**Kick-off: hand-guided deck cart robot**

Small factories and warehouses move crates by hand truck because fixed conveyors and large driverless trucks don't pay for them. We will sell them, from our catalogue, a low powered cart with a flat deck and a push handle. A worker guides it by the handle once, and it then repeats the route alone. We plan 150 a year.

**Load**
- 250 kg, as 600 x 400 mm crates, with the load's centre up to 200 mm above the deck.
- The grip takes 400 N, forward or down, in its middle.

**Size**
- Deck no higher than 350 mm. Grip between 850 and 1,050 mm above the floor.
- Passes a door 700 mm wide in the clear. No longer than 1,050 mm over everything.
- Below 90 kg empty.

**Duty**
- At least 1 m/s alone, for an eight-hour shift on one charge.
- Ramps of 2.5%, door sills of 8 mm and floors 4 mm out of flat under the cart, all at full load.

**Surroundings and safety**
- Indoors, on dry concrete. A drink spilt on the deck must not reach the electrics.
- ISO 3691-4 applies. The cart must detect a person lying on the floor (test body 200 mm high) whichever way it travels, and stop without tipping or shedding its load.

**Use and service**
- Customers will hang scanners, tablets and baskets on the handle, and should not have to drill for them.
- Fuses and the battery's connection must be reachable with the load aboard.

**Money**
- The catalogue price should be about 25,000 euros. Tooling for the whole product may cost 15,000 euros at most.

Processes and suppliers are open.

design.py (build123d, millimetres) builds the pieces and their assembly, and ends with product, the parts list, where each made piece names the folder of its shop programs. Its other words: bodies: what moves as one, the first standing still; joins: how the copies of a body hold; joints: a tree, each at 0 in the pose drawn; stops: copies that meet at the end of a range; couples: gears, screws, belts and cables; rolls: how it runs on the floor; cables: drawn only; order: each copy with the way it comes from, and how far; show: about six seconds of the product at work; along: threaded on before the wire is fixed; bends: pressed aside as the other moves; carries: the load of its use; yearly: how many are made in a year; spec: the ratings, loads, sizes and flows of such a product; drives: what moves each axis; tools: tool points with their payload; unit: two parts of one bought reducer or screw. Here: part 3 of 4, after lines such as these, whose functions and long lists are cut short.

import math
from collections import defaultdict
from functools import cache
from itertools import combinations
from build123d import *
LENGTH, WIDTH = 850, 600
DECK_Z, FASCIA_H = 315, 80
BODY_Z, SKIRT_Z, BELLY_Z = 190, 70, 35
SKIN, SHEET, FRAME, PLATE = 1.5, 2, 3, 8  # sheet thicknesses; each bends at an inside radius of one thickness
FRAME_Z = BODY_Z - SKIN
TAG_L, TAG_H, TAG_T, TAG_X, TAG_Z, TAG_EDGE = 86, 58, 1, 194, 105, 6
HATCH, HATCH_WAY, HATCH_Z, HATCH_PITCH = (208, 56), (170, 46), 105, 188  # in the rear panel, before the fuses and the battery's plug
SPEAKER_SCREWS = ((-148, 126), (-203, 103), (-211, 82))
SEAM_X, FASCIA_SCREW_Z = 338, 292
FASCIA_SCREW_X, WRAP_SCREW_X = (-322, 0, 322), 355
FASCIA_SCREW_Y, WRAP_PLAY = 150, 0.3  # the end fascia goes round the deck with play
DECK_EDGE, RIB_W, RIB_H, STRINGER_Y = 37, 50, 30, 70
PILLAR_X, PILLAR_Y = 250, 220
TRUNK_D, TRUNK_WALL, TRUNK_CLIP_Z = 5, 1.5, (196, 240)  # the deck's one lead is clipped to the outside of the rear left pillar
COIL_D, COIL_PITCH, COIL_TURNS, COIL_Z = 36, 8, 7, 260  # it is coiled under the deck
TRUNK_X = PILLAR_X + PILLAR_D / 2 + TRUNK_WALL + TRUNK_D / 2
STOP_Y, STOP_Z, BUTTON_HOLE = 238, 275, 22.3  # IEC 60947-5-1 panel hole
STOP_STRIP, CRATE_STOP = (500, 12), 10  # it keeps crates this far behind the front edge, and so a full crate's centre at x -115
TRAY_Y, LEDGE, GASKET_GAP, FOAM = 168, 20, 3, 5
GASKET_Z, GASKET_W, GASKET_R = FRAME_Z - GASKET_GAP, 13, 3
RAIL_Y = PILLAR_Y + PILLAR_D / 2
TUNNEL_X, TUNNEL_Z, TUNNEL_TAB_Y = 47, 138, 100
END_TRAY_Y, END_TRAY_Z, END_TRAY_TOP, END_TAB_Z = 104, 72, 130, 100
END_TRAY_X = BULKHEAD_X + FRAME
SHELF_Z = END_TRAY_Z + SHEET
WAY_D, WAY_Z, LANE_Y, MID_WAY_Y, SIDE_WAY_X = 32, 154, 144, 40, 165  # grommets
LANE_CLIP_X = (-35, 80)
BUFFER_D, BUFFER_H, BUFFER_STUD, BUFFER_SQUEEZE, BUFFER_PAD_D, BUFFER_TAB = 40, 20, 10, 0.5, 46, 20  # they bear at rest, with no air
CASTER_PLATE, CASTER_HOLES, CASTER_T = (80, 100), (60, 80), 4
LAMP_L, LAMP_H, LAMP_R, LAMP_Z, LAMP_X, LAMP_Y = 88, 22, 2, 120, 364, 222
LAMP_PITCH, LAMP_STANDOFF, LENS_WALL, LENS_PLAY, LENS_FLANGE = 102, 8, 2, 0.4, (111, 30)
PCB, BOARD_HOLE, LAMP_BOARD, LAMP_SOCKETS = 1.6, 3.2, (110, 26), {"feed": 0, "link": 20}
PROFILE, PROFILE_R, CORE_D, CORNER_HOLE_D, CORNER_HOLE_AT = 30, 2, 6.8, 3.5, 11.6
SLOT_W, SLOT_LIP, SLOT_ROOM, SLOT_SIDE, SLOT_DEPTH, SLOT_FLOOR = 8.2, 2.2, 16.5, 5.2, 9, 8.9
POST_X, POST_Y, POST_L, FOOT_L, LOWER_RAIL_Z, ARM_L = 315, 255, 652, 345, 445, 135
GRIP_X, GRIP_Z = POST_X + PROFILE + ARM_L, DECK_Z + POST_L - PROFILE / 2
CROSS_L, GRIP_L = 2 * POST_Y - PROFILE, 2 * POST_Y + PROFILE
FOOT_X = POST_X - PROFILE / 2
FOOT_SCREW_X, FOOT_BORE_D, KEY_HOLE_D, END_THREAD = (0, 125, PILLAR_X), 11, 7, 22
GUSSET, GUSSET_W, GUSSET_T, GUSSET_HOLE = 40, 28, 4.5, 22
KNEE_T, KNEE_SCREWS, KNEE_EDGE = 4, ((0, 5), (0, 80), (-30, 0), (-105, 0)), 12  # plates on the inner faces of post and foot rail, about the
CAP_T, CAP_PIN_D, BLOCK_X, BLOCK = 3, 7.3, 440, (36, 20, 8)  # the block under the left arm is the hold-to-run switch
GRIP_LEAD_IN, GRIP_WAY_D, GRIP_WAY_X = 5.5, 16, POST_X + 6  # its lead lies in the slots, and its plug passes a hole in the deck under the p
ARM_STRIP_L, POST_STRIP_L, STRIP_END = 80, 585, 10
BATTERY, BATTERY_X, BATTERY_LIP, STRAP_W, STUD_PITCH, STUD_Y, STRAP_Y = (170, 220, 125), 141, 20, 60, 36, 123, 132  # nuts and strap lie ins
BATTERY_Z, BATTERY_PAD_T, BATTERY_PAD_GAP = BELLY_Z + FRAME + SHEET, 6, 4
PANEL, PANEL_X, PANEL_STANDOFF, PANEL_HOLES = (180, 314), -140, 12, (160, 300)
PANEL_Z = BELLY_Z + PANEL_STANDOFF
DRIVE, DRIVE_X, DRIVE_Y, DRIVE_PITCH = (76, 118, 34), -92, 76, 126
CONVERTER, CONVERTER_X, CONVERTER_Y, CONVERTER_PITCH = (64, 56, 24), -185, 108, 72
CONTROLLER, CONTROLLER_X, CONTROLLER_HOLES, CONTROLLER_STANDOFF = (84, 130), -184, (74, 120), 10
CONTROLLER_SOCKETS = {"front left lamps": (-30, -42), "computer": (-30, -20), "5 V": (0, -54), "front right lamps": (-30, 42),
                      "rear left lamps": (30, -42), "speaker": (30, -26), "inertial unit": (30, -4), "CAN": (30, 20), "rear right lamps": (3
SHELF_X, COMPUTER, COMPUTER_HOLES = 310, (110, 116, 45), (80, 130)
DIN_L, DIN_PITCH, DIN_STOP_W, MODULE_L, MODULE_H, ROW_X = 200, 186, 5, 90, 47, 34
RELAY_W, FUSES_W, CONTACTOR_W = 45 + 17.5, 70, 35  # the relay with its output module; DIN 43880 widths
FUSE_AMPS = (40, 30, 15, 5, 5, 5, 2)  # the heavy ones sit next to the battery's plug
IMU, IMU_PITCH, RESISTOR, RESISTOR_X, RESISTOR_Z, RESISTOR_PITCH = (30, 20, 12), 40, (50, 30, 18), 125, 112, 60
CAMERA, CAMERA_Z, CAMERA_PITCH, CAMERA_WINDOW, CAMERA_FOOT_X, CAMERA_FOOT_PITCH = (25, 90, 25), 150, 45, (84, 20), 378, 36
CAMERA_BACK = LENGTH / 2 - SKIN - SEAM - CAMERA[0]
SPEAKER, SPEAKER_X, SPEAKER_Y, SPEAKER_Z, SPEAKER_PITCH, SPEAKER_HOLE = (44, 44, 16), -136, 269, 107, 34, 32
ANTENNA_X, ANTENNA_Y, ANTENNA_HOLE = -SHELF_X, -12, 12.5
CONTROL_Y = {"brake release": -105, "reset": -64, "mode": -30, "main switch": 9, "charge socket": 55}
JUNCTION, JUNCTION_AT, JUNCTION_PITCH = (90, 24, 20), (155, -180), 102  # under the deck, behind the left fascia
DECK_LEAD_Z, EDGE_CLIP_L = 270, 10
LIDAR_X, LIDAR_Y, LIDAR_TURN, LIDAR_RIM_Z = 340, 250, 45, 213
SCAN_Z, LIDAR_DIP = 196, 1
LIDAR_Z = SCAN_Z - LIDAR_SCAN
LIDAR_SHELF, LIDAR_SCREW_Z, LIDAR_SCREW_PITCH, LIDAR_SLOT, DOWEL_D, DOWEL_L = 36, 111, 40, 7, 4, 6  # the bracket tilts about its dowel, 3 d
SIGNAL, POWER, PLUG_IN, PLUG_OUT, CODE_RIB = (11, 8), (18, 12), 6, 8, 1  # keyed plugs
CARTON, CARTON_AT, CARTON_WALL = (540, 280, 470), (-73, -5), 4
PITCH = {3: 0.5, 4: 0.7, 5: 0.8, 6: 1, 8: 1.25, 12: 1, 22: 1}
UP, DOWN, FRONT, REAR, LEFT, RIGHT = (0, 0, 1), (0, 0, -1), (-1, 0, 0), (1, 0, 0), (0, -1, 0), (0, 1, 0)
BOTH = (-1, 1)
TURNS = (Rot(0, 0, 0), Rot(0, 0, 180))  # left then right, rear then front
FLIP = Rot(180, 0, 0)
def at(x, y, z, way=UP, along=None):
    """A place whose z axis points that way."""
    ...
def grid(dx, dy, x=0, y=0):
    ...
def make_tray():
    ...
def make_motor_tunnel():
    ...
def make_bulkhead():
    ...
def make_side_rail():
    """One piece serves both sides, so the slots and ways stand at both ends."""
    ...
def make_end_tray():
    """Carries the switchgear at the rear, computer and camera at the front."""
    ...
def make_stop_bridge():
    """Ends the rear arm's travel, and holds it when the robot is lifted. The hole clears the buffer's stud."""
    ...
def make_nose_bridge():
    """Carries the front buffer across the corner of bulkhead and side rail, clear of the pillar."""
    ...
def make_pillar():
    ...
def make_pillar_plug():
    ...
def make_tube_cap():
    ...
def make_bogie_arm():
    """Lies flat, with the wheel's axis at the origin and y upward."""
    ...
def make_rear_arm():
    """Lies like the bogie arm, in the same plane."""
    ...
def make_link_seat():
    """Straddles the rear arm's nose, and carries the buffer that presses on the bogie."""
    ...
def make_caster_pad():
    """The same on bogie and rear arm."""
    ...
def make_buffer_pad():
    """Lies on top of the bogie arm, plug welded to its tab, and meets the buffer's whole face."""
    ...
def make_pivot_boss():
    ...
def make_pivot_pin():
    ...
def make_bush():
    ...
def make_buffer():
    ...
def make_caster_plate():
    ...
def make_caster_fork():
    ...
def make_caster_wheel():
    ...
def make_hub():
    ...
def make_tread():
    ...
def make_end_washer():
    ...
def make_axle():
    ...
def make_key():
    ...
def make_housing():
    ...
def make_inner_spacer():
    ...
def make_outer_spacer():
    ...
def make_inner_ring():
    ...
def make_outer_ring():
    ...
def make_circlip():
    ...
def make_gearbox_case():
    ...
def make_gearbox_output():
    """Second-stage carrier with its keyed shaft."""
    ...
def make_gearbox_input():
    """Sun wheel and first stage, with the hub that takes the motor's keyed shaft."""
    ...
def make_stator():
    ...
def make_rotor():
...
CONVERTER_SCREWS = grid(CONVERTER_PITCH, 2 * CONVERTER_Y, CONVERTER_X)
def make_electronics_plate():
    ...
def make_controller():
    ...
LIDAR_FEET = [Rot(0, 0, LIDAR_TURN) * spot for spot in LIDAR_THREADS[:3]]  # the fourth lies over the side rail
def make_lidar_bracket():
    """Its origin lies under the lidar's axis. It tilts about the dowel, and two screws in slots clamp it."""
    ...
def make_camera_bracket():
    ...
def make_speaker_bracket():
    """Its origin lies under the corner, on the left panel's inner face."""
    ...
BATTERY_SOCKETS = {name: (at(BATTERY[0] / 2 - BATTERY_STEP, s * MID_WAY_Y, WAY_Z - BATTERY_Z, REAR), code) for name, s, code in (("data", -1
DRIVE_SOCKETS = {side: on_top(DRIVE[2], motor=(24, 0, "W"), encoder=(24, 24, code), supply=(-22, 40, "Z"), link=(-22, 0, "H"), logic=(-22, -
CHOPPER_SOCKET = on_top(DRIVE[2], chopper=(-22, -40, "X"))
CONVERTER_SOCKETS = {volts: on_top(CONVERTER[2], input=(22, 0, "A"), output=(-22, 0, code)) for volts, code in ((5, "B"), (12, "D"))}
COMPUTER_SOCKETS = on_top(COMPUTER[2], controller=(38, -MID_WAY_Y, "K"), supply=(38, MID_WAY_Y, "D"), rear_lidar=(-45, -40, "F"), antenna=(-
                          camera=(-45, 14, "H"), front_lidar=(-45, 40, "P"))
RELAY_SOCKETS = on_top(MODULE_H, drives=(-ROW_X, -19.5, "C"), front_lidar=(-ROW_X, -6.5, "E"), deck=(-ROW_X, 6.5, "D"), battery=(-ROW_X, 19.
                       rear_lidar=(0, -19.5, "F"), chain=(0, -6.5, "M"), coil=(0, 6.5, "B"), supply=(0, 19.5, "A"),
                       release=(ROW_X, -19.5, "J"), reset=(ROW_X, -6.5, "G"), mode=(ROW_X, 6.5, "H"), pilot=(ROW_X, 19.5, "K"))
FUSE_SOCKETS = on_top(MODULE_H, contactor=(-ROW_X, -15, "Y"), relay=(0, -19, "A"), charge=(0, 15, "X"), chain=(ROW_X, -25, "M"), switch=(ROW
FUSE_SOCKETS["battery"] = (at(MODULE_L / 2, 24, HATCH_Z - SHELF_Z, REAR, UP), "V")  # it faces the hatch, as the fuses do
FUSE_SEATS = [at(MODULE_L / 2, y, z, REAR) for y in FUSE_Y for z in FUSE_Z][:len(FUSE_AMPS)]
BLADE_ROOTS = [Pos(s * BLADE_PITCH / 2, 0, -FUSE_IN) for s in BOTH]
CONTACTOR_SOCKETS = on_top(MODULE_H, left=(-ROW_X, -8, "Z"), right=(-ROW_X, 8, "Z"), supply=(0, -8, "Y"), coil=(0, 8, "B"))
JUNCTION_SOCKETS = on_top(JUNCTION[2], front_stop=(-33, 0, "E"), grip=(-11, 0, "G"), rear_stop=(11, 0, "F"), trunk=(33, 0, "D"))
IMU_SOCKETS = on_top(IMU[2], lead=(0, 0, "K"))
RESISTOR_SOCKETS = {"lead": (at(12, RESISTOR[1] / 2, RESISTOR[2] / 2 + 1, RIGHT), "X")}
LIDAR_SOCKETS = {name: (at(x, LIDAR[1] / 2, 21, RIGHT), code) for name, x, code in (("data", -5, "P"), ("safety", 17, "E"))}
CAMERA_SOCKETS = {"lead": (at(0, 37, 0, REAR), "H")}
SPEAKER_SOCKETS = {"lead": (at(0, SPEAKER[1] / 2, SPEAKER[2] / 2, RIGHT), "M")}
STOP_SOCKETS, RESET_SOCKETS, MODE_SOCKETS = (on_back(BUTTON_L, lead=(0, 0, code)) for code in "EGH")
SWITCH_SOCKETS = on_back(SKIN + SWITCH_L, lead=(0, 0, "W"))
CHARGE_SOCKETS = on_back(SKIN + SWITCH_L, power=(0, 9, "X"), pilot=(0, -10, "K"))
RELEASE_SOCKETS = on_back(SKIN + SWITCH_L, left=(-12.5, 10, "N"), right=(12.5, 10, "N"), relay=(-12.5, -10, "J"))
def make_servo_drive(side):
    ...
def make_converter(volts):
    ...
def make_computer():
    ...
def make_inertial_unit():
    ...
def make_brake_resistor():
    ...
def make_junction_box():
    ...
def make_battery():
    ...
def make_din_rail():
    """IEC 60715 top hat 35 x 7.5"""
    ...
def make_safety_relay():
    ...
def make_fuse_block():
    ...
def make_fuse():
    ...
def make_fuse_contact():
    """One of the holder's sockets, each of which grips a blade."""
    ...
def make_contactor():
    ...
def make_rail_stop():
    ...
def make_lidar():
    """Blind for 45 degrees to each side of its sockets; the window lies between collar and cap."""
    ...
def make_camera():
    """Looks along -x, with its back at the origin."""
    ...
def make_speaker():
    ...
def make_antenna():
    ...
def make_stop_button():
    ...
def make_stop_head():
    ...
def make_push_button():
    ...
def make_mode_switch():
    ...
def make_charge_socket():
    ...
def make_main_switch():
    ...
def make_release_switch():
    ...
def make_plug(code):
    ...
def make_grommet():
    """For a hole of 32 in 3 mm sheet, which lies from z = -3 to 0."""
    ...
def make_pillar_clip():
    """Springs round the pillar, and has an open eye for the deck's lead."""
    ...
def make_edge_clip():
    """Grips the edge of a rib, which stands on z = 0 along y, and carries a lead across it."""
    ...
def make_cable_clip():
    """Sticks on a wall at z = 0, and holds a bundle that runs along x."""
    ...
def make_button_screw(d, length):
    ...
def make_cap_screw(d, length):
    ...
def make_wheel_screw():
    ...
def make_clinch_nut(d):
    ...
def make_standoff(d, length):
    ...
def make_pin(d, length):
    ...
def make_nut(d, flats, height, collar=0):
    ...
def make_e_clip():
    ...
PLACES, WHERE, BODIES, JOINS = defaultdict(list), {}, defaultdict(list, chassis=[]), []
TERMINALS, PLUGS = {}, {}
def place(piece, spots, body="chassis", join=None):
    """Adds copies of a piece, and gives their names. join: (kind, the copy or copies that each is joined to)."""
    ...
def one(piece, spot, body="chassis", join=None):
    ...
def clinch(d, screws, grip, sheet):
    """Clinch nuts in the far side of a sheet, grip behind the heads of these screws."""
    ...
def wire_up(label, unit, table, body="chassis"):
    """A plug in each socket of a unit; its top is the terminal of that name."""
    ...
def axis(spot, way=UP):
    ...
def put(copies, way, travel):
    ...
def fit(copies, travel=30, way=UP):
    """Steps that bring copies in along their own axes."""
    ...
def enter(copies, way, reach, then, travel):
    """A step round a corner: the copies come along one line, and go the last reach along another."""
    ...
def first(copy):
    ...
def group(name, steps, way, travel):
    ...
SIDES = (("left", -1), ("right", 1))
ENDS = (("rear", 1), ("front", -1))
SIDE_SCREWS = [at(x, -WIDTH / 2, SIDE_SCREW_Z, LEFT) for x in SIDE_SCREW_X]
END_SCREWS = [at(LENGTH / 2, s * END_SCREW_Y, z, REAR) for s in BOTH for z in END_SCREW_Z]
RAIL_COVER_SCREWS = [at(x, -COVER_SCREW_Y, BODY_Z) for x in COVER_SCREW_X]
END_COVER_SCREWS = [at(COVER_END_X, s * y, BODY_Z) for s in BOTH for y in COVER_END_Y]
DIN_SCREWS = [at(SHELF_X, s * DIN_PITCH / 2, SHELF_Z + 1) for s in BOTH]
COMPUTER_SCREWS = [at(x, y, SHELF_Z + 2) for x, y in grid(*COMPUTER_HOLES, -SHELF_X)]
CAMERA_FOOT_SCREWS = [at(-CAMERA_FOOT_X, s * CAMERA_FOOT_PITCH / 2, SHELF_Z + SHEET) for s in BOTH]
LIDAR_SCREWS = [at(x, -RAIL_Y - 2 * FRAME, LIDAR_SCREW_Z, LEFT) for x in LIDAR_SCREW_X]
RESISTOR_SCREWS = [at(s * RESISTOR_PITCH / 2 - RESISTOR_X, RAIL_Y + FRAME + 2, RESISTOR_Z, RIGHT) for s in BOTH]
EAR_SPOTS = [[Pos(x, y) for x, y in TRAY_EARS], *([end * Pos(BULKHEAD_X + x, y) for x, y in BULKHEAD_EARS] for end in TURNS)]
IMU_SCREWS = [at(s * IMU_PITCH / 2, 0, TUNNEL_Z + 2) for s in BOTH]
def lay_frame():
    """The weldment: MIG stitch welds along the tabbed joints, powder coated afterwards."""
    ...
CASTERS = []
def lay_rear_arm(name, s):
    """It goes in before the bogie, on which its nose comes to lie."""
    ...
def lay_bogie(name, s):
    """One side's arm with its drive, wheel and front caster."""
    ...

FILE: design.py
def lay_electrics():
    top = PANEL_Z + FRAME
    plate = one("Electronics plate", Pos(PANEL_X, 0, PANEL_Z))
    unit_screws = [at(x, y, top + 2) for x, y in DRIVE_SCREWS + CONVERTER_SCREWS]
    posts = grid(*CONTROLLER_HOLES, CONTROLLER_X)
    bench = first(plate) + fit(clinch(4, unit_screws, 2 + FRAME, plate)) + put(place("Board standoff", [at(x, y, PANEL_Z) for x, y in posts], join=("press", plate)), DOWN, 30)
    drives = [one(piece, Pos(DRIVE_X, s * DRIVE_Y, top)) for piece, s in zip(("Servo drive", "Right servo drive"), BOTH)]
    five, twelve = one("Converter 5 V", Pos(CONVERTER_X, -CONVERTER_Y, top)), one("Converter 12 V", Pos(CONVERTER_X, CONVERTER_Y, top))
    controller = one("Controller", Pos(CONTROLLER_X, 0, PANEL_Z + CONTROLLER_STANDOFF))
    TERMINALS.update({f"controller {name}": ("chassis", WHERE[controller] * Pos(x, y, PCB)) for name, (x, y) in CONTROLLER_SOCKETS.items()})
    bench += fit([*drives, five, twelve, controller], 60) + fit(place("Unit screw", unit_screws) + place("Small screw", [at(x, y, PANEL_Z + CONTROLLER_STANDOFF + PCB) for x, y in posts]), 60)
    steps = group("electronics", bench, UP, 300) + fit(place("Unit screw", [at(x, y, top) for x, y in grid(*PANEL_HOLES, PANEL_X)]), 300)

    rail = one("DIN rail", Pos(SHELF_X, 0, SHELF_Z))
    row = (("Rail stop", DIN_STOP_W), ("Safety relay", RELAY_W), ("Fuse block", FUSES_W), ("Contactor", CONTACTOR_W), ("Rail stop", DIN_STOP_W))
    y, modules = -sum(width for _, width in row) / 2, []
    for piece, width in row:
        modules.append(one(piece, Pos(SHELF_X, y + width / 2, SHELF_Z), join=("clamp", rail)))
        y += width
    seats = [WHERE[modules[2]] * seat for seat in FUSE_SEATS]
    contacts = [place("Fuse contact", [seat * root for root in BLADE_ROOTS], join=("press", modules[2])) for seat in seats]
    steps += group("switchgear", first(rail) + [step for m in modules for step in put(sum(contacts, [m]) if m == modules[2] else m, RIGHT, 200)], UP, 300)
    steps += fit([one(f"Fuse {amps} A", seat, join=("press", *pair)) for amps, seat, pair in zip(FUSE_AMPS, seats, contacts)], 80)
    computer, imu = one("Computer", Pos(-SHELF_X, 0, SHELF_Z)), one("Inertial unit", Pos(0, 0, TUNNEL_Z))
    steps += fit(computer, 300) + fit(imu, 300) + fit(place("Unit screw", DIN_SCREWS + COMPUTER_SCREWS) + place("Small screw", IMU_SCREWS), 300)

    bracket, camera = one("Camera bracket", Pos(-CAMERA_BACK, 0, SHELF_Z)), one("Camera", Pos(-CAMERA_BACK, 0, CAMERA_Z))
    screws = place("Small screw", [at(SHEET - CAMERA_BACK, s * CAMERA_PITCH / 2, CAMERA_Z, REAR) for s in BOTH])
    steps += group("camera", first(bracket) + put(camera, FRONT, 30) + fit(screws, 50), UP, 300) + fit(place("Unit screw", CAMERA_FOOT_SCREWS), 300)
    plugs = []
    for (name, s), end, side_rail in zip(ENDS, TURNS, ("Side rail-1", "Side rail-2")):
        seat = end * Pos(LIDAR_X, -LIDAR_Y, LIDAR_SCREW_Z) * Rot(0, LIDAR_DIP, 0) * Pos(0, 0, LIDAR_Z - LIDAR_SCREW_Z)
        bracket, lidar = one("Lidar bracket", seat), one("Lidar", seat * Rot(0, 0, LIDAR_TURN))
        dowel = one("Dowel", end * at(LIDAR_X, -RAIL_Y, LIDAR_SCREW_Z, LEFT), join=("press", side_rail))
        under = place("Unit screw", [seat * Pos(0, 0, -FRAME) * foot for foot in LIDAR_FEET])
        steps += fit(dowel, 100) + [{"group": f"{name} lidar", "steps": first(bracket) + fit(lidar, 60) + fit(under)}] + enter(f"@{name} lidar", (0, -s, 0), DOWEL_L - FRAME + 0.5, UP, 150)
        steps += fit(place("Unit screw", [end * p for p in LIDAR_SCREWS]), 100)
        data, safety = wire_up(f"{name} lidar", lidar, LIDAR_SOCKETS)
        steps += [step for plug in (data, safety) for step in enter(plug, axis(WHERE[plug]), PLUG_IN + 1, axis(WHERE[lidar], REAR), 70)]
        collar = (seat * Pos(0, 0, GASKET_Z + GASKET_GAP / 2 - LIDAR_Z)).position
        foam = one("Scanner ring", Pos(collar.X, collar.Y, GASKET_Z - (FOAM - GASKET_GAP) / 2), join=("glue", lidar))  # drawn free, into the side cover
        steps += put(foam, axis(seat), 60)
    resistor = one("Brake resistor", at(-RESISTOR_X, RAIL_Y + FRAME, RESISTOR_Z, RIGHT, FRONT))
    steps += fit(resistor, 100) + fit(place("Unit screw", RESISTOR_SCREWS), 100)
    steps += [{"put": wire_up("resistor", resistor, RESISTOR_SOCKETS), "path": [(0, 0, PLUG_IN + 1), (0, 25, 0), (0, 0, -20), (0, 100, 0)]}]  # under the rail's lip

    battery, strap = one("Battery", Pos(BATTERY_X, 0, BATTERY_Z)), one("Battery strap", Pos(BATTERY_X, 0, BATTERY_Z))
    pad = one("Battery pad", Pos(BATTERY_X, 0, BATTERY_Z + BATTERY[2] + BATTERY_PAD_GAP - BATTERY_PAD_T), join=("glue", strap))
    steps += fit(one("Battery tray", Pos(BATTERY_X, 0, BELLY_Z + FRAME)), 300) + fit(battery, 300) + group("strap", first(strap) + put(pad, DOWN, 130), UP, 300)
    steps += fit(place("Lock nut", [at(x, y, BATTERY_Z + SHEET) for x, y in grid(STUD_PITCH, 2 * STUD_Y, BATTERY_X)]), 300)

    for label, unit, table in (("left drive", drives[0], DRIVE_SOCKETS["left"]), ("right drive", drives[1], DRIVE_SOCKETS["right"] | CHOPPER_SOCKET),
                               ("5 V", five, CONVERTER_SOCKETS[5]), ("12 V", twelve, CONVERTER_SOCKETS[12]),
                               ("relay", modules[1], RELAY_SOCKETS), ("fuses", modules[2], FUSE_SOCKETS), ("contactor", modules[3], CONTACTOR_SOCKETS), ("computer", computer, COMPUTER_SOCKETS),
                               ("inertial unit", imu, IMU_SOCKETS), ("camera", camera, CAMERA_SOCKETS), ("battery", battery, BATTERY_SOCKETS)):
        plugs += wire_up(label, unit, table)
    for s in BOTH:
        clips = place("Cable clip", [at(x, s * (TRAY_Y - FRAME), WAY_Z, (0, -s, 0)) for x in LANE_CLIP_X], join=("glue", "Tray-1"))
        steps += enter(clips, (0, -s, 0), 1, UP, 200)
    return steps + plug_in(plugs + PLUGS["left"] + PLUGS["right"])


def plug_in(plugs):
    """Each plug comes down from above, and goes in along its socket."""
    groups = defaultdict(list)
    for name in plugs:
        groups[axis(WHERE[name])].append(name)
    return [step for way, names in groups.items() for step in enter(names, way, PLUG_IN + 1, UP, 300)]


def lay_lamp(name, spot, panel):
    """spot: the window's middle on the panel's inner face, z inward, x toward the corner."""
    posts = [spot * Pos(s * LAMP_PITCH / 2, 0, -SKIN) for s in BOTH]
    standoffs = place("Lamp standoff", posts, join=("press", panel))
    lens, board = one("Lens", spot), one("Lamp board", spot * Pos(0, 0, LAMP_STANDOFF - SKIN + PCB) * FLIP)
    screws = place("Small screw", [p * Pos(0, 0, LAMP_STANDOFF + PCB) for p in posts])
    TERMINALS.update({f"{name} {socket}": ("chassis", spot * Pos(x, 0, LAMP_STANDOFF - SKIN + PCB)) for socket, x in LAMP_SOCKETS.items()})
    return fit(standoffs, way=DOWN) + fit(lens) + fit(board, way=DOWN) + fit(screws)


CONTROLS = {  # piece, sockets, and whether it goes in from behind the panel
    "reset": ("Reset button", RESET_SOCKETS, False), "mode": ("Mode switch", MODE_SOCKETS, False), "brake release": ("Release switch", RELEASE_SOCKETS, True),
    "main switch": ("Main switch", SWITCH_SOCKETS, True), "charge socket": ("Charge socket", CHARGE_SOCKETS, True)}


def lay_panels():
    steps, plugs = [], []
    for (name, s), side, piece in zip(SIDES, TURNS, ("Left panel", "Right panel")):
        panel = one(piece, side * Pos(0, -WIDTH / 2))
        bench = first(panel)
        for end, k in ENDS:
            bench += lay_lamp(f"{end} {name} side lamp", at(k * LAMP_X, s * (WIDTH / 2 - SKIN), LAMP_Z, (0, -s, 0), (k, 0, 0)), panel)
        if name == "left":
            screws = [at(TAG_X + x, -WIDTH / 2 - TAG_T, TAG_Z + z, LEFT) for x, z in TAG_SCREWS]
            bench += fit(clinch(3, screws, TAG_T + SKIN, panel)) + fit(one("Rating plate", at(TAG_X, -WIDTH / 2, TAG_Z, LEFT))) + fit(place("Small screw", screws))
            bracket, speaker = one("Speaker bracket", Pos(SPEAKER_X, SKIN - WIDTH / 2)), one("Speaker", at(SPEAKER_X - SKIN, -SPEAKER_Y, SPEAKER_Z, FRONT, LEFT))
            screws = [at(x, -WIDTH / 2, z, LEFT) for x, z in SPEAKER_SCREWS]
            sounder = first(bracket) + fit(clinch(3, screws, 2 * SKIN, bracket), 70) + fit(speaker, 100)
            sounder += fit(place("Small screw", [at(SPEAKER_X, k * SPEAKER_PITCH / 2 - SPEAKER_Y, SPEAKER_Z + k * SPEAKER_PITCH / 2, REAR) for k in BOTH]))
            bench += group("sounder", sounder + fit(wire_up("speaker", speaker, SPEAKER_SOCKETS)), RIGHT, 40) + fit(place("Black screw", screws))
        steps += group(f"{name} side", bench, (0, s, 0), 100) + fit(place("Panel screw", [side * p for p in SIDE_SCREWS]))
    for (name, k), end, piece in zip(ENDS, TURNS, ("Rear panel", "Front panel")):
        panel = one(piece, end * Pos(LENGTH / 2, 0))
        bench = first(panel) + fit(clinch(4, [end * p for p in END_COVER_SCREWS], 2 * SKIN, panel), 100)
        for side, s in SIDES:
            bench += lay_lamp(f"{name} {side} end lamp", at(k * (LENGTH / 2 - SKIN), s * LAMP_Y, LAMP_Z, (-k, 0, 0), (0, s, 0)), panel)
        for control, (part, table, behind) in CONTROLS.items() if name == "rear" else ():
            spot = at(LENGTH / 2, CONTROL_Y[control], WAY_Z, REAR)
            unit = one(part, spot)
            bench += put(unit, FRONT if behind else REAR, 60) + fit(one("Panel nut", spot if behind else spot * Pos(0, 0, -SKIN) * FLIP), 60)
            plugs += wire_up(control, unit, table)
        if name == "rear":
            screws = [at(LENGTH / 2 + SKIN, s * HATCH_PITCH / 2, HATCH_Z, REAR) for s in BOTH]
            bench += fit(clinch(4, screws, 2 * SKIN, panel))
            hatch = fit(one("Hatch", at(LENGTH / 2, 0, HATCH_Z, REAR))) + fit(place("Cover screw", screws))
        steps += group(f"{name} end", bench, (k, 0, 0), 80) + fit(place("Panel screw", [end * p for p in END_SCREWS]))
    cover, antenna = one("Slot cover", Pos(0, 0, FRAME_Z)), one("Antenna", Pos(ANTENNA_X, ANTENNA_Y, BODY_Z))
    TERMINALS["antenna lead"] = ("chassis", WHERE[antenna] * at(0, 0, -9, DOWN))
    gasket = one("Gasket", Pos(0, 0, GASKET_Z - (FOAM - GASKET_GAP) / 2), join=("glue", "Tray-1"))  # squeezed from 5 to 3, but drawn free, into ledge and cover
    steps += plug_in(plugs) + fit(gasket, 150) + fit(place("Side cover", [side * Pos(0, 0, FRAME_Z) for side in TURNS]), 160)
    steps += group("lid", first(cover) + fit(antenna) + fit(one("Antenna nut", at(ANTENNA_X, ANTENNA_Y, FRAME_Z, DOWN))), UP, 160)
    screws = [t * p for t in TURNS for p in RAIL_COVER_SCREWS + END_COVER_SCREWS] + [p * Pos(0, 0, BODY_Z) for spots in EAR_SPOTS for p in spots]
    clips = place("Pillar clip", [Pos(PILLAR_X, -PILLAR_Y, z) for z in TRUNK_CLIP_Z], join=("clamp", "Pillar-3"))
    return steps + fit(place("Cover screw", screws), 150) + fit(clips, 150) + hatch

def lay_deck():
    deck = one("Deck", Location())
    side_screws = [at(x, -WIDTH / 2, FASCIA_SCREW_Z, LEFT) for x in FASCIA_SCREW_X]
    end_screws = [at(LENGTH / 2, s * FASCIA_SCREW_Y, FASCIA_SCREW_Z, REAR) for s in BOTH]
    screws = side_screws + [TURNS[1] * p for p in side_screws] + [t * p for t in TURNS for p in end_screws]
    wrap_screws = [t * at(WRAP_SCREW_X, s * (WIDTH / 2 + WRAP_PLAY), FASCIA_SCREW_Z, (0, s, 0)) for t in TURNS for s in BOTH]  # they spring the wings onto the deck
    feet = lambda x: [at(x, s * POST_Y, DECK_Z) for s in BOTH]
    nuts = clinch(5, screws, SKIN + SHEET, deck) + clinch(5, wrap_screws, SKIN + WRAP_PLAY + SHEET, deck) + clinch(6, feet(FOOT_SCREW_X[1]), SHEET, deck)
    bench = first(deck) + [step for nut in nuts for step in enter(nut, axis(WHERE[nut]), 10, DOWN, 50)]
    bench += put(place("Junction stud", [at(x, y, DECK_Z, DOWN) for x, y in JUNCTION_STUDS], join=("press", deck)), UP, 30)
    bench += put(one("Stop strip", Pos(CRATE_STOP - SHEET - LENGTH / 2, 0, DECK_Z), join=("weld", deck)), UP, 30)
    stations = (-PILLAR_X, 0, PILLAR_X)
    ribs = place("Deck rib", [Pos(x, 0, DECK_Z - SHEET) for x in stations], join=("weld", deck))  # stitch welds
    for x, rib in zip(stations, ribs):
        bench += group(f"rib {x}", first(rib) + fit(clinch(6, feet(x), 2 * SHEET, rib), 50), DOWN, 60) if x in FOOT_SCREW_X else put(rib, DOWN, 60)
    for k in BOTH:
        stringers = place("Deck stringer", [Pos(k * PILLAR_X / 2, s * STRINGER_Y, DECK_Z - SHEET) for s in BOTH], join=("weld", deck, ribs[1], ribs[1 + k]))
        bench += put(stringers, DOWN, 60)
    box = one("Junction box", at(*JUNCTION_AT, DECK_Z - SHEET, DOWN))
    bench += fit(box, 100) + fit(place("Junction nut", [at(x, y, DECK_Z - SHEET - 2, DOWN) for x, y in JUNCTION_STUDS]), 100)
    front_stop, grip, rear_stop, trunk = wire_up("junction", box, JUNCTION_SOCKETS)
    leg, edge, lead_x, lead_y = (RIB_W - SHEET) / 2, DECK_Z - SHEET - RIB_H, WHERE[rear_stop].position.X, JUNCTION_AT[1]
    spots = [at(x + leg, y, edge) for x, y in zip(stations, (lead_y, lead_y, -lead_y))] + [at(lead_x, s * (STRINGER_Y + leg), edge, UP, RIGHT) for s in BOTH]
    bench += put([one("Edge clip", spot, join=("clamp", sheet)) for spot, sheet in zip(spots, ribs + stringers)], DOWN, 60) + fit([front_stop, rear_stop], 100)
    for (name, k), end in zip(ENDS, TURNS):
        fascia, spot = one("End fascia", end * Pos(LENGTH / 2, 0)), end * at(LENGTH / 2, STOP_Y, STOP_Z, REAR)
        button = one("Stop button", spot)
        stop = first(fascia) + put([button, one("Stop head", spot)], (k, 0, 0), 60) + fit(one("Panel nut", spot * Pos(0, 0, -SKIN) * FLIP), 120) + fit(wire_up(f"{name} stop", button, STOP_SOCKETS), 100)
        bench += group(f"{name} fascia", stop, (k, 0, 0), 120)
    left, right = place("Side fascia", [side * Pos(0, -WIDTH / 2) for side in TURNS])
    screws = place("Panel screw", screws + wrap_screws)
    bench += fit(right, way=LEFT) + fit(screws[len(side_screws):])
    steps = group("deck", bench, UP, 120) + fit(place("Deck screw", [at(x, y, DECK_Z) for x, y in grid(2 * PILLAR_X, 2 * PILLAR_Y)])) + lay_handle()
    # The leads from the handle and from below are plugged in through the open left side, which the fascia then shuts
    return steps + enter([grip, trunk], DOWN, 30, LEFT, 200) + fit(left, way=LEFT) + fit(screws[:len(side_screws)])


def lay_handle():
    """Connector screws in the ends of foot rails and arms have their heads in the slots of posts and grip."""
    half, frames, brackets = PROFILE / 2, [], []
    for name, s in SIDES:
        y, inner = s * POST_Y, s * CROSS_L / 2
        corners = [at(FOOT_X, y, DECK_Z + PROFILE, UP, FRONT), at(POST_X, inner, LOWER_RAIL_Z + half, UP, (0, -s, 0)), at(POST_X, inner, GRIP_Z - half, DOWN, (0, -s, 0))]
        gussets = place("Corner bracket", corners)
        nuts = [place("Slot nut", [c * p * Pos(0, 0, -GUSSET_T) for p in GUSSET_SCREWS]) for c in corners]
        brackets.append([enter(g, Vector(axis(c)) + Vector(axis(c, REAR)), 10, axis(c, RIGHT), 60)
                         + [step for name in place("Bracket screw", [c * p for p in GUSSET_SCREWS]) for step in enter(name, axis(WHERE[name]), GUSSET, axis(c, RIGHT), 60)] for g, c in zip(gussets, corners)])
        post, foot, arm = one("Post", Pos(POST_X, y, DECK_Z)), one("Foot rail", at(FOOT_X, y, DECK_Z + half, FRONT, UP)), one("Handle arm", at(POST_X + half, y, GRIP_Z, REAR))
        connectors = place("Connector screw", [at(FOOT_X + SLOT_LIP, y, DECK_Z + half, REAR), at(POST_X + half - SLOT_LIP, y, GRIP_Z, FRONT), at(GRIP_X - half + SLOT_LIP, y, GRIP_Z, REAR)])
        knee = one("Knee plate", at(POST_X, inner + KNEE_T * (s < 0), DECK_Z + half, LEFT))
        knee_spots = [at(POST_X + u, inner, DECK_Z + half + v, (0, -s, 0), REAR if u else UP) for u, v in KNEE_SCREWS]
        knee_nuts = place("Slot nut", knee_spots)
        reach = first(arm)
        side = first(post) + put(nuts[0][1], DOWN, 80) + put(nuts[1][1], DOWN, 200) + put(knee_nuts[:2], DOWN, 130) + put(nuts[2][1], UP, 80)
        side += group(f"{name} foot", first(foot) + put(nuts[0][0], REAR, 50) + put(knee_nuts[2:], REAR, 120) + fit(connectors[0]), DOWN, 60) + brackets[-1][0]
        side += put(knee, (0, -s, 0), 30) + fit(place("Bracket screw", [p * Pos(0, 0, KNEE_T) for p in knee_spots]))
        if name == "left":
            under = at(BLOCK_X, y, GRIP_Z - half, DOWN)
            TERMINALS["grip switch lead"] = ("chassis", under * at(-BLOCK[0] / 2, 0, -GRIP_LEAD_IN, FRONT))
            reach += put(one("Slot nut", under), REAR, 60) + fit(one("Grip switch", under)) + fit(one("Bracket screw", under * Pos(0, 0, GUSSET_T)))
            strips = [one("Arm strip", at(POST_X + half + STRIP_END, y, GRIP_Z - half, DOWN), join=("snap", arm)),
                      one("Post strip", at(POST_X + half, y, DECK_Z + half + STRIP_END, REAR, UP), join=("snap", post))]
        side += group(f"{name} arm", reach + fit(connectors[1:]), UP, 60)
        frames.append((side, nuts, post, foot))
    steps = frames[0][0]
    for k, z in ((1, LOWER_RAIL_Z), (2, GRIP_Z)):
        rail = first(one("Cross rail", at(POST_X, -CROSS_L / 2, z, RIGHT))) + put(frames[0][1][k][0], LEFT, 50) + put(frames[1][1][k][0], RIGHT, 50)
        steps += group(f"cross rail {k}", rail, RIGHT, 50) + brackets[0][k]
    steps += group("right handle side", frames[1][0], RIGHT, 50) + brackets[1][1] + brackets[1][2]
    grip = one("Grip", at(GRIP_X, -GRIP_L / 2, GRIP_Z, RIGHT))
    steps += put(grip, RIGHT, GRIP_L + 20)
    steps += fit(one("Notice", at(POST_X, 0, GRIP_Z + half, UP, RIGHT), join=("glue", "Cross rail-2")))
    ends = [(post, Pos(0, 0, POST_L)) for *_, post, _ in frames] + [(foot, Pos(0, 0, FOOT_L)) for *_, foot in frames] + [(grip, FLIP), (grip, Pos(0, 0, GRIP_L))]
    steps += fit([one("End cap", WHERE[bar] * end, join=("press", bar)) for bar, end in ends])
    screws = place("Foot screw", [at(x, s * POST_Y, DECK_Z + PROFILE - SLOT_DEPTH) for x in FOOT_SCREW_X for s in BOTH])
    return group("handle", steps + fit(strips), UP, 40) + fit(screws, 60)


ORDER = lay_frame() + [step for side in SIDES for step in lay_rear_arm(*side) + lay_bogie(*side)] + lay_electrics() + lay_panels() + lay_deck()
ORDER += fit(one("Carton", Pos(*CARTON_AT, DECK_Z), join=("rests", "Deck-1")), 100)


# ---------------------------------------------------------------- harness

CABLES = []

BEND = 3.3  # bend radius in cable diameters


def lead(d, colour, start, end, *moves):
    """A cable between two terminals. Each move changes some coordinates, or is a length straight on from the plug, and ends in a bend; the last bend lies on the axis of the end's plug."""
    (body, a), (_, b) = TERMINALS[start], TERMINALS[end]
    corners, into = [a.position], Vector(axis(b))
    for move in moves:
        corners.append(Vector(*(move.get(k, v) for k, v in zip("xyz", corners[-1]))) if isinstance(move, dict) else (a * Pos(0, 0, move)).position)
    if moves:
        corners.append(b.position + into * (corners[-1] - b.position).dot(into))
    corners = [p for p, q in zip(corners, corners[1:] + [b.position]) if (p - q).length > 0.5] + [b.position]
    through = [(body, corners[0], Vector(axis(a)))]
    for p, q, r in zip(corners, corners[1:], corners[2:]):
        come, go = (q - p).normalized(), (r - q).normalized()
        reach = BEND * d * math.tan(math.radians(come.get_angle(go)) / 2)
        through += [("chassis", q - come * reach, come), ("chassis", q + go * reach, go)]
    if body != "chassis":  # the first bend is left free, as slack for the bogie
        del through[1]
    through.append(("chassis", b.position, -into))
    CABLES.append({"d": d, "finish": f"{colour} rubber", "through": [[on, [round(v, 2) for v in p], [round(v, 4) for v in way]] for on, p, way in through]})


def lane(side, across, up):
    """A track along the left or right wall, by its place in the bulkheads' grommets."""
    return dict(y=side * (LANE_Y + across)), dict(z=WAY_Z + up)


def coil(start):
    """The moves of a coiled lead that comes down from a plug and winds along y."""
    left, right, low, high = start.X, start.X + COIL_D, COIL_Z - COIL_D / 2, COIL_Z + COIL_D / 2
    corners = [(left, low), (right, low), (right, high), (left, high)] * COIL_TURNS
    return [dict(x=x, y=start.Y + k * COIL_PITCH / 4, z=z) for k, (x, z) in enumerate(corners[:-1])]


def lay_harness():
    x, y, z = (lambda v, k=k: {k: v} for k in "xyz")
    # Battery, main switch and switchgear: flat twin 6 mm2 for power, 2.5 for charging and the brake resistor; cores of 0.5 mm2 for converters, brakes and stop rail, and 0.25 for the rest
    lead(6, "red", "battery power", "fuses battery", x(END_TRAY_X + 13), z(HATCH_Z), y(END_TRAY_Y - 9), x(390))
    lead(3, "grey", "battery data", "relay battery", x(END_TRAY_X + 12))
    lead(5, "red", "charge socket power", "fuses charge", x(365))
    lead(3, "yellow", "charge socket pilot", "relay pilot", x(370), y(-33))
    lead(6, "red", "main switch lead", "fuses switch", x(SHELF_X + ROW_X))
    lead(6, "red", "fuses contactor", "contactor supply", z(165))
    lead(4, "red", "fuses relay", "relay supply", z(146))
    lead(4, "yellow", "relay coil", "contactor coil", z(176))
    lead(4, "yellow", "reset lead", "relay reset", x(370))
    lead(4, "yellow", "mode lead", "relay mode", x(370))
    # The brakes' hard-wired chain passes the relay's feed-through terminals to the deck and back, and on to the release switch, on which the brakes hang
    lead(3, "red", "fuses chain", "relay chain", z(166))
    lead(4, "yellow", "brake release relay", "relay release", x(368))
    for (name, _), cross, (across, up), bend in zip(SIDES, (22, 32), (lane(-1, 5.5, 7), lane(-1, 0, 10)), (345, 330)):
        lead(3, "black", f"{name} brake", f"brake release {name}", z(174), x(cross), across, x(66) | up, x(bend), x(370) | y(TERMINALS[f"brake release {name}"][1].position.Y) | z(WAY_Z + 10))
    # Stop buttons and hold-to-run switch meet under the deck; one lead goes down behind a pillar. Its coil pays out 750, so they stay live with the deck set aside
    lead(4, "yellow", "front stop lead", "junction front stop", x(-350), dict(x=-300, y=JUNCTION_AT[1], z=DECK_LEAD_Z))
    lead(4, "yellow", "rear stop lead", "junction rear stop", x(360), dict(x=310, y=-JUNCTION_AT[1], z=DECK_LEAD_Z), x(TERMINALS["junction rear stop"][1].position.X))
    lead(3, "black", "grip switch lead", "junction grip", x(POST_X + PROFILE / 2 - GRIP_LEAD_IN), z(DECK_LEAD_Z), x(TERMINALS["junction grip"][1].position.X))
    lead(TRUNK_D, "yellow", "junction trunk", "relay deck", *coil(TERMINALS["junction trunk"][1].position), x(TRUNK_X), y(-PILLAR_Y), z(172), y(-100))
    # Each lidar's supply, two safety outputs and six field lines (10 cores of 0.14 mm2); the drives' logic supply and stop signals
    across, up = lane(-1, -6, 6)
    lead(5, "yellow", "front lidar safety", "relay front lidar", 8, y(190), dict(y=155, z=168), y(-100), across | up, x(SHELF_X - ROW_X))
    lead(5, "yellow", "rear lidar safety", "relay rear lidar", 8, y(-192), dict(y=-162, z=172), y(-125), dict(x=SHELF_X, y=-100))
    across, up = lane(-1, -4, -4)
    lead(4, "yellow", "relay drives", "left drive logic", up, across, x(-85))
    # Power along the right wall
    across, up = lane(1, -4, -4)
    lead(6, "red", "contactor right", "right drive supply", up, across, x(-85))
    across, up = lane(1, -4, 3.5)
    lead(6, "red", "contactor left", "left drive supply", up, across, x(DRIVE_X), y(0))
    across, up = lane(1, 3, -8)
    lead(4, "red", "fuses twelve", "12 V input", up, across, x(-140))
    across, up = lane(1, 3, 8)
    lead(4, "red", "fuses five", "5 V input", z(WAY_Z), y(80), y(115) | up, across, x(-135), y(-70))
    lead(4, "red", "5 V output", "controller 5 V", z(110))
    lead(4, "red", "12 V output", "computer supply", z(WAY_Z), y(MID_WAY_Y))
    # Drives and motors
    for name, s in SIDES:
        lead(6, "orange", f"{name} motor", f"{name} drive motor", z(168))
        lead(4, "green" if s < 0 else "white", f"{name} encoder", f"{name} drive encoder", z(168 if s < 0 else 178))
    lead(4, "grey", "left drive link", "right drive link", z(112), dict(x=-96, y=-50), y(50))
    lead(4, "grey", "controller CAN", "right drive logic", z(115))
    lead(5, "black", "resistor lead", "right drive chopper", z(WAY_Z), y(280), x(-SIDE_WAY_X - 6), y(95), dict(x=-160, y=60, z=130))
    # Sensors
    across, up = lane(-1, 3, -7)
    lead(4, "blue", "rear lidar data", "computer rear lidar", 6, y(-188), y(-166) | up, across, x(-275))
    lead(4, "blue", "front lidar data", "computer front lidar", 6, y(188), y(166) | z(146), y(100))
    lead(4, "blue", "camera lead", "computer camera", x(-382))
    lead(3, "black", "antenna lead", "computer antenna", z(156), y(-90), x(-378), y(ANTENNA_Y))  # a service loop: the lid lifts 200 before it is taut
    lead(3, "grey", "controller computer", "computer controller", z(WAY_Z), dict(x=-228, y=-MID_WAY_Y))
    lead(3, "grey", "inertial unit lead", "controller inertial unit", z(172))
    lead(3, "grey", "controller speaker", "speaker lead", z(WAY_Z), dict(x=-SIDE_WAY_X - 7, y=-50), y(-250))
    # Lamps: a feed to each corner's end lamp, and a link on to its side lamp
    for side, s in SIDES:
        for end, k in ENDS:
            across, up = lane(s, 8, 0) if end == "rear" else lane(s, -6, -2)
            onto_lane = (up, x(-122) | across) if end == "rear" else (z(135), across | up)
            lead(3, "grey", f"controller {end} {side} lamps", f"{end} {side} end lamp feed", *onto_lane, x(k * 395), z(LAMP_Z))
            lead(3, "grey", f"{end} {side} end lamp link", f"{end} {side} side lamp link", x(k * (LAMP_X + LAMP_SOCKETS["link"])))


lay_harness()

if __name__ == "__main__":
    assembly = Compound(children=[
        *[spot * make_tray() for spot in PLACES["Tray"]],  # Tray
        *[spot * make_motor_tunnel() for spot in PLACES["Motor tunnel"]],  # Motor tunnel
        *[spot * make_bulkhead() for spot in PLACES["Bulkhead"]],  # Bulkhead
        *[spot * make_side_rail() for spot in PLACES["Side rail"]],  # Side rail
        *[spot * make_end_tray() for spot in PLACES["End tray"]],  # End tray
        *[spot * make_stop_bridge() for spot in PLACES["Stop bridge"]],  # Stop bridge
        *[spot * make_nose_bridge() for spot in PLACES["Nose bridge"]],  # Nose bridge
        *[spot * make_pillar() for spot in PLACES["Pillar"]],  # Pillar
        *[spot * make_pillar_plug() for spot in PLACES["Pillar plug"]],  # Pillar plug
        *[spot * make_tube_cap() for spot in PLACES["Tube cap"]],  # Tube cap
        *[spot * make_bogie_arm() for spot in PLACES["Bogie arm"]],  # Bogie arm
        *[spot * make_rear_arm() for spot in PLACES["Rear arm"]],  # Rear arm
        *[spot * make_link_seat() for spot in PLACES["Link seat"]],  # Link seat
        *[spot * make_caster_pad() for spot in PLACES["Front pad"]],  # Front pad
        *[spot * make_caster_pad() for spot in PLACES["Rear pad"]],  # Rear pad
        *[spot * make_buffer_pad() for spot in PLACES["Buffer pad"]],  # Buffer pad
        *[spot * make_pivot_boss() for spot in PLACES["Pivot boss"]],  # Pivot boss
        *[spot * make_pivot_pin() for spot in PLACES["Pivot pin"]],  # Pivot pin
        *[spot * make_bush() for spot in PLACES["Bush"]],  # Bush
        *[spot * make_buffer() for spot in PLACES["Buffer"]],  # Buffer
        *[spot * make_caster_plate() for spot in PLACES["Caster plate"]],  # Caster plate
        *[spot * make_caster_fork() for spot in PLACES["Caster fork"]],  # Caster fork
        *[spot * make_caster_wheel() for spot in PLACES["Caster wheel"]],  # Caster wheel
        *[spot * make_hub() for spot in PLACES["Hub"]],  # Hub
        *[spot * make_tread() for spot in PLACES["Tread"]],  # Tread
        *[spot * make_end_washer() for spot in PLACES["End washer"]],  # End washer
        *[spot * make_axle() for spot in PLACES["Axle"]],  # Axle
        *[spot * make_key() for spot in PLACES["Key"]],  # Key
        *[spot * make_housing() for spot in PLACES["Housing"]],  # Housing
        *[spot * make_inner_spacer() for spot in PLACES["Inner spacer"]],  # Inner spacer
        *[spot * make_outer_spacer() for spot in PLACES["Outer spacer"]],  # Outer spacer
        *[spot * make_inner_ring() for spot in PLACES["Inner ring"]],  # Inner ring
        *[spot * make_outer_ring() for spot in PLACES["Outer ring"]],  # Outer ring
        *[spot * make_circlip() for spot in PLACES["Circlip"]],  # Circlip
        *[spot * make_gearbox_case() for spot in PLACES["Gearbox case"]],  # Gearbox case
        *[spot * make_gearbox_output() for spot in PLACES["Gearbox output"]],  # Gearbox output
        *[spot * make_gearbox_input() for spot in PLACES["Gearbox input"]],  # Gearbox input
        *[spot * make_stator() for spot in PLACES["Stator"]],  # Stator
        *[spot * make_rotor() for spot in PLACES["Rotor"]],  # Rotor
        *[spot * make_brake() for spot in PLACES["Brake"]],  # Brake
        *[spot * make_encoder("left") for spot in PLACES["Encoder"]],  # Encoder
        *[spot * make_encoder("right") for spot in PLACES["Right encoder"]],  # Right encoder
        *[spot * make_left_panel() for spot in PLACES["Left panel"]],  # Left panel
        *[spot * make_right_panel() for spot in PLACES["Right panel"]],  # Right panel
        *[spot * make_front_panel() for spot in PLACES["Front panel"]],  # Front panel
        *[spot * make_rear_panel() for spot in PLACES["Rear panel"]],  # Rear panel
        *[spot * make_hatch() for spot in PLACES["Hatch"]],  # Hatch
        *[spot * make_rating_plate() for spot in PLACES["Rating plate"]],  # Rating plate
        *[spot * make_slot_cover() for spot in PLACES["Slot cover"]],  # Slot cover
        *[spot * make_side_cover() for spot in PLACES["Side cover"]],  # Side cover
        *[spot * make_gasket() for spot in PLACES["Gasket"]],  # Gasket
        *[spot * make_scanner_ring() for spot in PLACES["Scanner ring"]],  # Scanner ring
        *[spot * make_deck() for spot in PLACES["Deck"]],  # Deck
        *[spot * make_deck_rib() for spot in PLACES["Deck rib"]],  # Deck rib
        *[spot * make_deck_stringer() for spot in PLACES["Deck stringer"]],  # Deck stringer
        *[spot * make_stop_strip() for spot in PLACES["Stop strip"]],  # Stop strip
        *[spot * make_side_fascia() for spot in PLACES["Side fascia"]],  # Side fascia
        *[spot * make_end_fascia() for spot in PLACES["End fascia"]],  # End fascia
        *[spot * make_lens() for spot in PLACES["Lens"]],  # Lens
        *[spot * make_lamp_board() for spot in PLACES["Lamp board"]],  # Lamp board
        *[spot * make_post() for spot in PLACES["Post"]],  # Post
        *[spot * make_grip() for spot in PLACES["Grip"]],  # Grip
        *[spot * make_cross_rail() for spot in PLACES["Cross rail"]],  # Cross rail
        *[spot * make_handle_arm() for spot in PLACES["Handle arm"]],  # Handle arm
        *[spot * make_foot_rail() for spot in PLACES["Foot rail"]],  # Foot rail
        *[spot * make_corner_bracket() for spot in PLACES["Corner bracket"]],  # Corner bracket
        *[spot * make_knee_plate() for spot in PLACES["Knee plate"]],  # Knee plate
        *[spot * make_slot_nut() for spot in PLACES["Slot nut"]],  # Slot nut
        *[spot * make_end_cap() for spot in PLACES["End cap"]],  # End cap
        *[spot * make_grip_switch() for spot in PLACES["Grip switch"]],  # Grip switch
        *[spot * make_notice() for spot in PLACES["Notice"]],  # Notice
        *[spot * make_slot_strip(ARM_STRIP_L) for spot in PLACES["Arm strip"]],  # Arm strip
        *[spot * make_slot_strip(POST_STRIP_L) for spot in PLACES["Post strip"]],  # Post strip
        *[spot * make_battery_tray() for spot in PLACES["Battery tray"]],  # Battery tray
        *[spot * make_battery_strap() for spot in PLACES["Battery strap"]],  # Battery strap
        *[spot * make_battery_pad() for spot in PLACES["Battery pad"]],  # Battery pad
        *[spot * make_electronics_plate() for spot in PLACES["Electronics plate"]],  # Electronics plate
        *[spot * make_controller() for spot in PLACES["Controller"]],  # Controller
        *[spot * make_lidar_bracket() for spot in PLACES["Lidar bracket"]],  # Lidar bracket
        *[spot * make_camera_bracket() for spot in PLACES["Camera bracket"]],  # Camera bracket
        *[spot * make_speaker_bracket() for spot in PLACES["Speaker bracket"]],  # Speaker bracket
        *[spot * make_servo_drive("left") for spot in PLACES["Servo drive"]],  # Servo drive
        *[spot * make_servo_drive("right") for spot in PLACES["Right servo drive"]],  # Right servo drive
        *[spot * make_computer() for spot in PLACES["Computer"]],  # Computer
        *[spot * make_inertial_unit() for spot in PLACES["Inertial unit"]],  # Inertial unit
        *[spot * make_brake_resistor() for spot in PLACES["Brake resistor"]],  # Brake resistor
        *[spot * make_battery() for spot in PLACES["Battery"]],  # Battery
        *[spot * make_din_rail() for spot in PLACES["DIN rail"]],  # DIN rail
        *[spot * make_safety_relay() for spot in PLACES["Safety relay"]],  # Safety relay
        *[spot * make_fuse_block() for spot in PLACES["Fuse block"]],  # Fuse block
        *[spot * make_fuse_contact() for spot in PLACES["Fuse contact"]],  # Fuse contact
        *[spot * make_fuse() for spot in PLACES["Fuse 40 A"]],  # Fuse 40 A
        *[spot * make_fuse() for spot in PLACES["Fuse 30 A"]],  # Fuse 30 A
        *[spot * make_fuse() for spot in PLACES["Fuse 15 A"]],  # Fuse 15 A
        *[spot * make_fuse() for spot in PLACES["Fuse 5 A"]],  # Fuse 5 A
        *[spot * make_fuse() for spot in PLACES["Fuse 2 A"]],  # Fuse 2 A
        *[spot * make_contactor() for spot in PLACES["Contactor"]],  # Contactor
        *[spot * make_rail_stop() for spot in PLACES["Rail stop"]],  # Rail stop
        *[spot * make_lidar() for spot in PLACES["Lidar"]],  # Lidar
        *[spot * make_camera() for spot in PLACES["Camera"]],  # Camera
        *[spot * make_speaker() for spot in PLACES["Speaker"]],  # Speaker
        *[spot * make_antenna() for spot in PLACES["Antenna"]],  # Antenna
        *[spot * make_stop_button() for spot in PLACES["Stop button"]],  # Stop button
        *[spot * make_stop_head() for spot in PLACES["Stop head"]],  # Stop head
        *[spot * make_charge_socket() for spot in PLACES["Charge socket"]],  # Charge socket
        *[spot * make_main_switch() for spot in PLACES["Main switch"]],  # Main switch
        *[spot * make_grommet() for spot in PLACES["Grommet"]],  # Grommet
        *[spot * make_junction_box() for spot in PLACES["Junction box"]],  # Junction box
        *[spot * make_pillar_clip() for spot in PLACES["Pillar clip"]],  # Pillar clip
        *[spot * make_edge_clip() for spot in PLACES["Edge clip"]],  # Edge clip
        *[spot * make_cable_clip() for spot in PLACES["Cable clip"]],  # Cable clip
        *[spot * make_carton() for spot in PLACES["Carton"]],  # Carton
        *[spot * make_wheel_screw() for spot in PLACES["Wheel screw"]],  # Wheel screw
        *[spot * make_e_clip() for spot in PLACES["E-clip"]],  # E-clip
        *[spot * make_converter(5) for spot in PLACES["Converter 5 V"]],  # Converter 5 V
        *[spot * make_converter(12) for spot in PLACES["Converter 12 V"]],  # Converter 12 V
        *[spot * make_push_button() for spot in PLACES["Reset button"]],  # Reset button
        *[spot * make_mode_switch() for spot in PLACES["Mode switch"]],  # Mode switch
        *[spot * make_release_switch() for spot in PLACES["Release switch"]],  # Release switch
        *[spot * make_plug("V") for spot in PLACES["Power plug V"]],  # Power plug V
        *[spot * make_plug("W") for spot in PLACES["Power plug W"]],  # Power plug W
        *[spot * make_plug("X") for spot in PLACES["Power plug X"]],  # Power plug X
        *[spot * make_plug("Y") for spot in PLACES["Power plug Y"]],  # Power plug Y
        *[spot * make_plug("Z") for spot in PLACES["Power plug Z"]],  # Power plug Z
        *[spot * make_plug("A") for spot in PLACES["Signal plug A"]],  # Signal plug A
        *[spot * make_plug("B") for spot in PLACES["Signal plug B"]],  # Signal plug B
        *[spot * make_plug("C") for spot in PLACES["Signal plug C"]],  # Signal plug C
        *[spot * make_plug("D") for spot in PLACES["Signal plug D"]],  # Signal plug D
        *[spot * make_plug("E") for spot in PLACES["Signal plug E"]],  # Signal plug E
        *[spot * make_plug("F") for spot in PLACES["Signal plug F"]],  # Signal plug F
        *[spot * make_plug("G") for spot in PLACES["Signal plug G"]],  # Signal plug G
        *[spot * make_plug("H") for spot in PLACES["Signal plug H"]],  # Signal plug H
        *[spot * make_plug("J") for spot in PLACES["Signal plug J"]],  # Signal plug J
        *[spot * make_plug("K") for spot in PLACES["Signal plug K"]],  # Signal plug K
        *[spot * make_plug("L") for spot in PLACES["Signal plug L"]],  # Signal plug L
        *[spot * make_plug("M") for spot in PLACES["Signal plug M"]],  # Signal plug M
        *[spot * make_plug("N") for spot in PLACES["Signal plug N"]],  # Signal plug N
        *[spot * make_plug("P") for spot in PLACES["Signal plug P"]],  # Signal plug P
        *[spot * make_button_screw(3, 6) for spot in PLACES["Small screw"]],  # Small screw
        *[spot * make_button_screw(3, 6) for spot in PLACES["Black screw"]],  # Black screw
        *[spot * make_button_screw(4, 8) for spot in PLACES["Unit screw"]],  # Unit screw
        *[spot * make_button_screw(4, 8) for spot in PLACES["Cover screw"]],  # Cover screw
        *[spot * make_button_screw(5, 8) for spot in PLACES["Panel screw"]],  # Panel screw
        *[spot * make_button_screw(6, 12) for spot in PLACES["Bracket screw"]],  # Bracket screw
        *[spot * make_button_screw(8, 12) for spot in PLACES["Caster screw"]],  # Caster screw
        *[spot * make_button_screw(8, 20) for spot in PLACES["Deck screw"]],  # Deck screw
        *[spot * make_button_screw(8, 20) for spot in PLACES["Connector screw"]],  # Connector screw
        *[spot * make_cap_screw(5, 16) for spot in PLACES["Motor screw"]],  # Motor screw
        *[spot * make_cap_screw(5, 25) for spot in PLACES["Gearbox screw"]],  # Gearbox screw
        *[spot * make_cap_screw(6, 30) for spot in PLACES["Foot screw"]],  # Foot screw
        *[spot * make_cap_screw(8, 20) for spot in PLACES["Housing screw"]],  # Housing screw
        *[spot * make_clinch_nut(3) for spot in PLACES["Clinch nut M3"]],  # Clinch nut M3
        *[spot * make_clinch_nut(4) for spot in PLACES["Clinch nut M4"]],  # Clinch nut M4
        *[spot * make_clinch_nut(5) for spot in PLACES["Clinch nut M5"]],  # Clinch nut M5
        *[spot * make_clinch_nut(6) for spot in PLACES["Clinch nut M6"]],  # Clinch nut M6
        *[spot * make_standoff(3, LAMP_STANDOFF) for spot in PLACES["Lamp standoff"]],  # Lamp standoff
        *[spot * make_standoff(3, CONTROLLER_STANDOFF) for spot in PLACES["Board standoff"]],  # Board standoff
        *[spot * make_standoff(4, PANEL_STANDOFF) for spot in PLACES["Plate standoff"]],  # Plate standoff
        *[spot * make_standoff(4, FRAME + GASKET_GAP) for spot in PLACES["Cover standoff"]],  # Cover standoff
        *[spot * make_pin(6, 16) for spot in PLACES["Battery stud"]],  # Battery stud
        *[spot * make_pin(4, 12) for spot in PLACES["Junction stud"]],  # Junction stud
        *[spot * make_pin(DOWEL_D, DOWEL_L) for spot in PLACES["Dowel"]],  # Dowel
        *[spot * make_nut(6, 10, 5.2, 1.8) for spot in PLACES["Lock nut"]],  # Lock nut
        *[spot * make_nut(4, 7, 3.2, 1.8) for spot in PLACES["Junction nut"]],  # Junction nut
        *[spot * make_nut(22, 27, 4) for spot in PLACES["Panel nut"]],  # Panel nut
        *[spot * make_nut(12, 16, 3) for spot in PLACES["Antenna nut"]],  # Antenna nut
    ])

PEAK_TORQUE = 30  # N m at a wheel
BLACK, ZINC, ALUMINIUM = "#1d1e21 paint", "zinc steel", "anodised aluminium"
S235, S355, DC01, AL5052, AL6061, AL6063 = "mild steel S235", "structural steel S355", "steel DC01", "aluminium 5052-H32", "aluminium 6061-T6", "aluminium 6063-T6"
CASTER = "heavy twin-wheel swivel castor 75 x 22, 100 high, polyurethane on aluminium, 300 kg rolling, 750 kg static"
GEARBOX = "planetary gearbox, frame 60, two stages, 20:1, 40 N m, sealed"
MOTOR = "brushless servo motor 24 V 200 W, 3000 rpm, 0.64 N m, 1.9 N m peak, with 1.3 N m spring brake and 4096-count encoder"
STOP = "emergency stop switch 22 mm, 40 mm head, 3 NC, 24 V 3 A"
FUSE_BLOCK = "holder block for 7 blade fuses, 32 V 40 A, with return bar and DIN rail clip"
SERVO_DRIVE = "servo drive 24 V, 20 A rated, 40 A peak, separate 24 V logic supply, CAN, quick stop, safe torque off and chopper"


def made(name, material, finish, **more):
    return {name: {"folder": name.lower().replace(" ", "_"), "material": material, "finish": finish, **more}}


def bought(name, what, finish, material, grams, **more):
    return {name: {"bought": what, "finish": finish, "material": material, "grams": grams, **more}}


def threads(d, spots, depth, male=False):
    """Threads that start at these places and run against their z axes."""
    return [{"male": male, "d": d, "pitch": PITCH[d], "from": tuple(p.position), "to": tuple((p * Pos(0, 0, -depth)).position)} for p in spots]


def hinge(name, on, moves, point, way, **more):
    return {"name": name, "type": "hinge", "on": on, "moves": moves, "at": point, "axis": way, **more}


def casters(angle):
    return {f"{name} swivel": angle for name, *_ in CASTERS}


PAD_THREADS = threads(8, [at(x, y, PLATE) for x, y in grid(*CASTER_HOLES)], PLATE)
BUFFER_THREAD = threads(8, [at(0, 0, PLATE)], PLATE)
NOSE_SPRINGS = {"left": ["Buffer-1", "Buffer pad-1"], "right": ["Buffer-2", "Buffer pad-3"]}
LINK_SPRINGS = {"left": ["Buffer-3", "Buffer pad-2"], "right": ["Buffer-4", "Buffer pad-4"]}
BUTTON_THREAD, NECK_THREAD = threads(22, [at(0, 0, 0)], 14, male=True), threads(22, [at(0, 0, 6)], 7.5, male=True)

product = {
    "name": "Hand-guided deck cart robot",
    "yearly": 150,
    "pieces": {
        **made("Tray", S235, BLACK), **made("Motor tunnel", DC01, BLACK), **made("Bulkhead", S235, BLACK), **made("Side rail", S235, BLACK), **made("End tray", DC01, BLACK),
        **made("Stop bridge", S355, BLACK), **made("Nose bridge", S355, BLACK, threads=BUFFER_THREAD), **made("Pillar", S235, BLACK), **made("Pillar plug", S235, BLACK),
        **made("Bogie arm", S355, BLACK), **made("Rear arm", S355, BLACK), **made("Link seat", S355, BLACK, threads=BUFFER_THREAD), **made("Buffer pad", S355, BLACK),
        **made("Front pad", S355, BLACK, folder="caster_pad", threads=PAD_THREADS), **made("Rear pad", S355, BLACK, folder="caster_pad", threads=PAD_THREADS),
        **made("Pivot boss", S235, BLACK), **made("Pivot pin", "steel C45", ZINC),
        **made("Hub", AL6061, "aluminium"), **made("Tread", "rubber", "#6e2a2c rubber"), **made("End washer", "stainless steel 303", "stainless steel"),
        **made("Axle", "steel C45", "blackened steel"), **made("Housing", AL6061, ALUMINIUM),
        **made("Inner spacer", S235, "blackened steel"), **made("Outer spacer", S235, "blackened steel"),
        **made("Left panel", AL5052, BLACK), **made("Right panel", AL5052, BLACK), **made("Front panel", AL5052, BLACK), **made("Rear panel", AL5052, BLACK), **made("Hatch", AL5052, BLACK),
        **made("Rating plate", AL5052, "#8a837c anodised aluminium"), **made("Notice", AL5052, "#8a837c anodised aluminium"), **made("Slot cover", AL5052, BLACK), **made("Side cover", AL5052, BLACK), **made("Gasket", "foam", "black foam"), **made("Scanner ring", "foam", "black foam"),
        **made("Deck", S235, BLACK), **made("Deck rib", S235, BLACK), **made("Deck stringer", S235, BLACK), **made("Stop strip", S235, BLACK),
        **made("Side fascia", AL5052, BLACK), **made("End fascia", AL5052, BLACK),
        **made("Lens", "PC", "#ffdca8 plastic"), **made("Lamp board", "FR4", "white plastic"), **made("Controller", "FR4", "green plastic"),
        **made("Post", AL6063, ALUMINIUM), **made("Grip", AL6063, ALUMINIUM), **made("Cross rail", AL6063, ALUMINIUM), **made("Handle arm", AL6063, ALUMINIUM), **made("Foot rail", AL6063, ALUMINIUM),
        **made("Knee plate", S355, ZINC),
        **made("Battery tray", AL5052, "aluminium"), **made("Battery strap", DC01, ZINC), **made("Battery pad", "foam", "black foam"), **made("Electronics plate", AL6061, "aluminium"),
        **made("Lidar bracket", AL5052, "aluminium"), **made("Camera bracket", AL5052, "aluminium"), **made("Speaker bracket", AL5052, "aluminium"),

        **bought("Bush", "flanged sintered bronze bush 16 x 22 x 20, oiled", "bronze", "sintered bronze", 29),
        **bought("Buffer", "cellular polyurethane spring buffer 40 x 20 with M8 stud, 100 N/mm to 7 mm, 4 kN at 14 mm", "black rubber", "rubber", 30, threads=threads(8, [at(0, 0, 0)], BUFFER_STUD, male=True)),
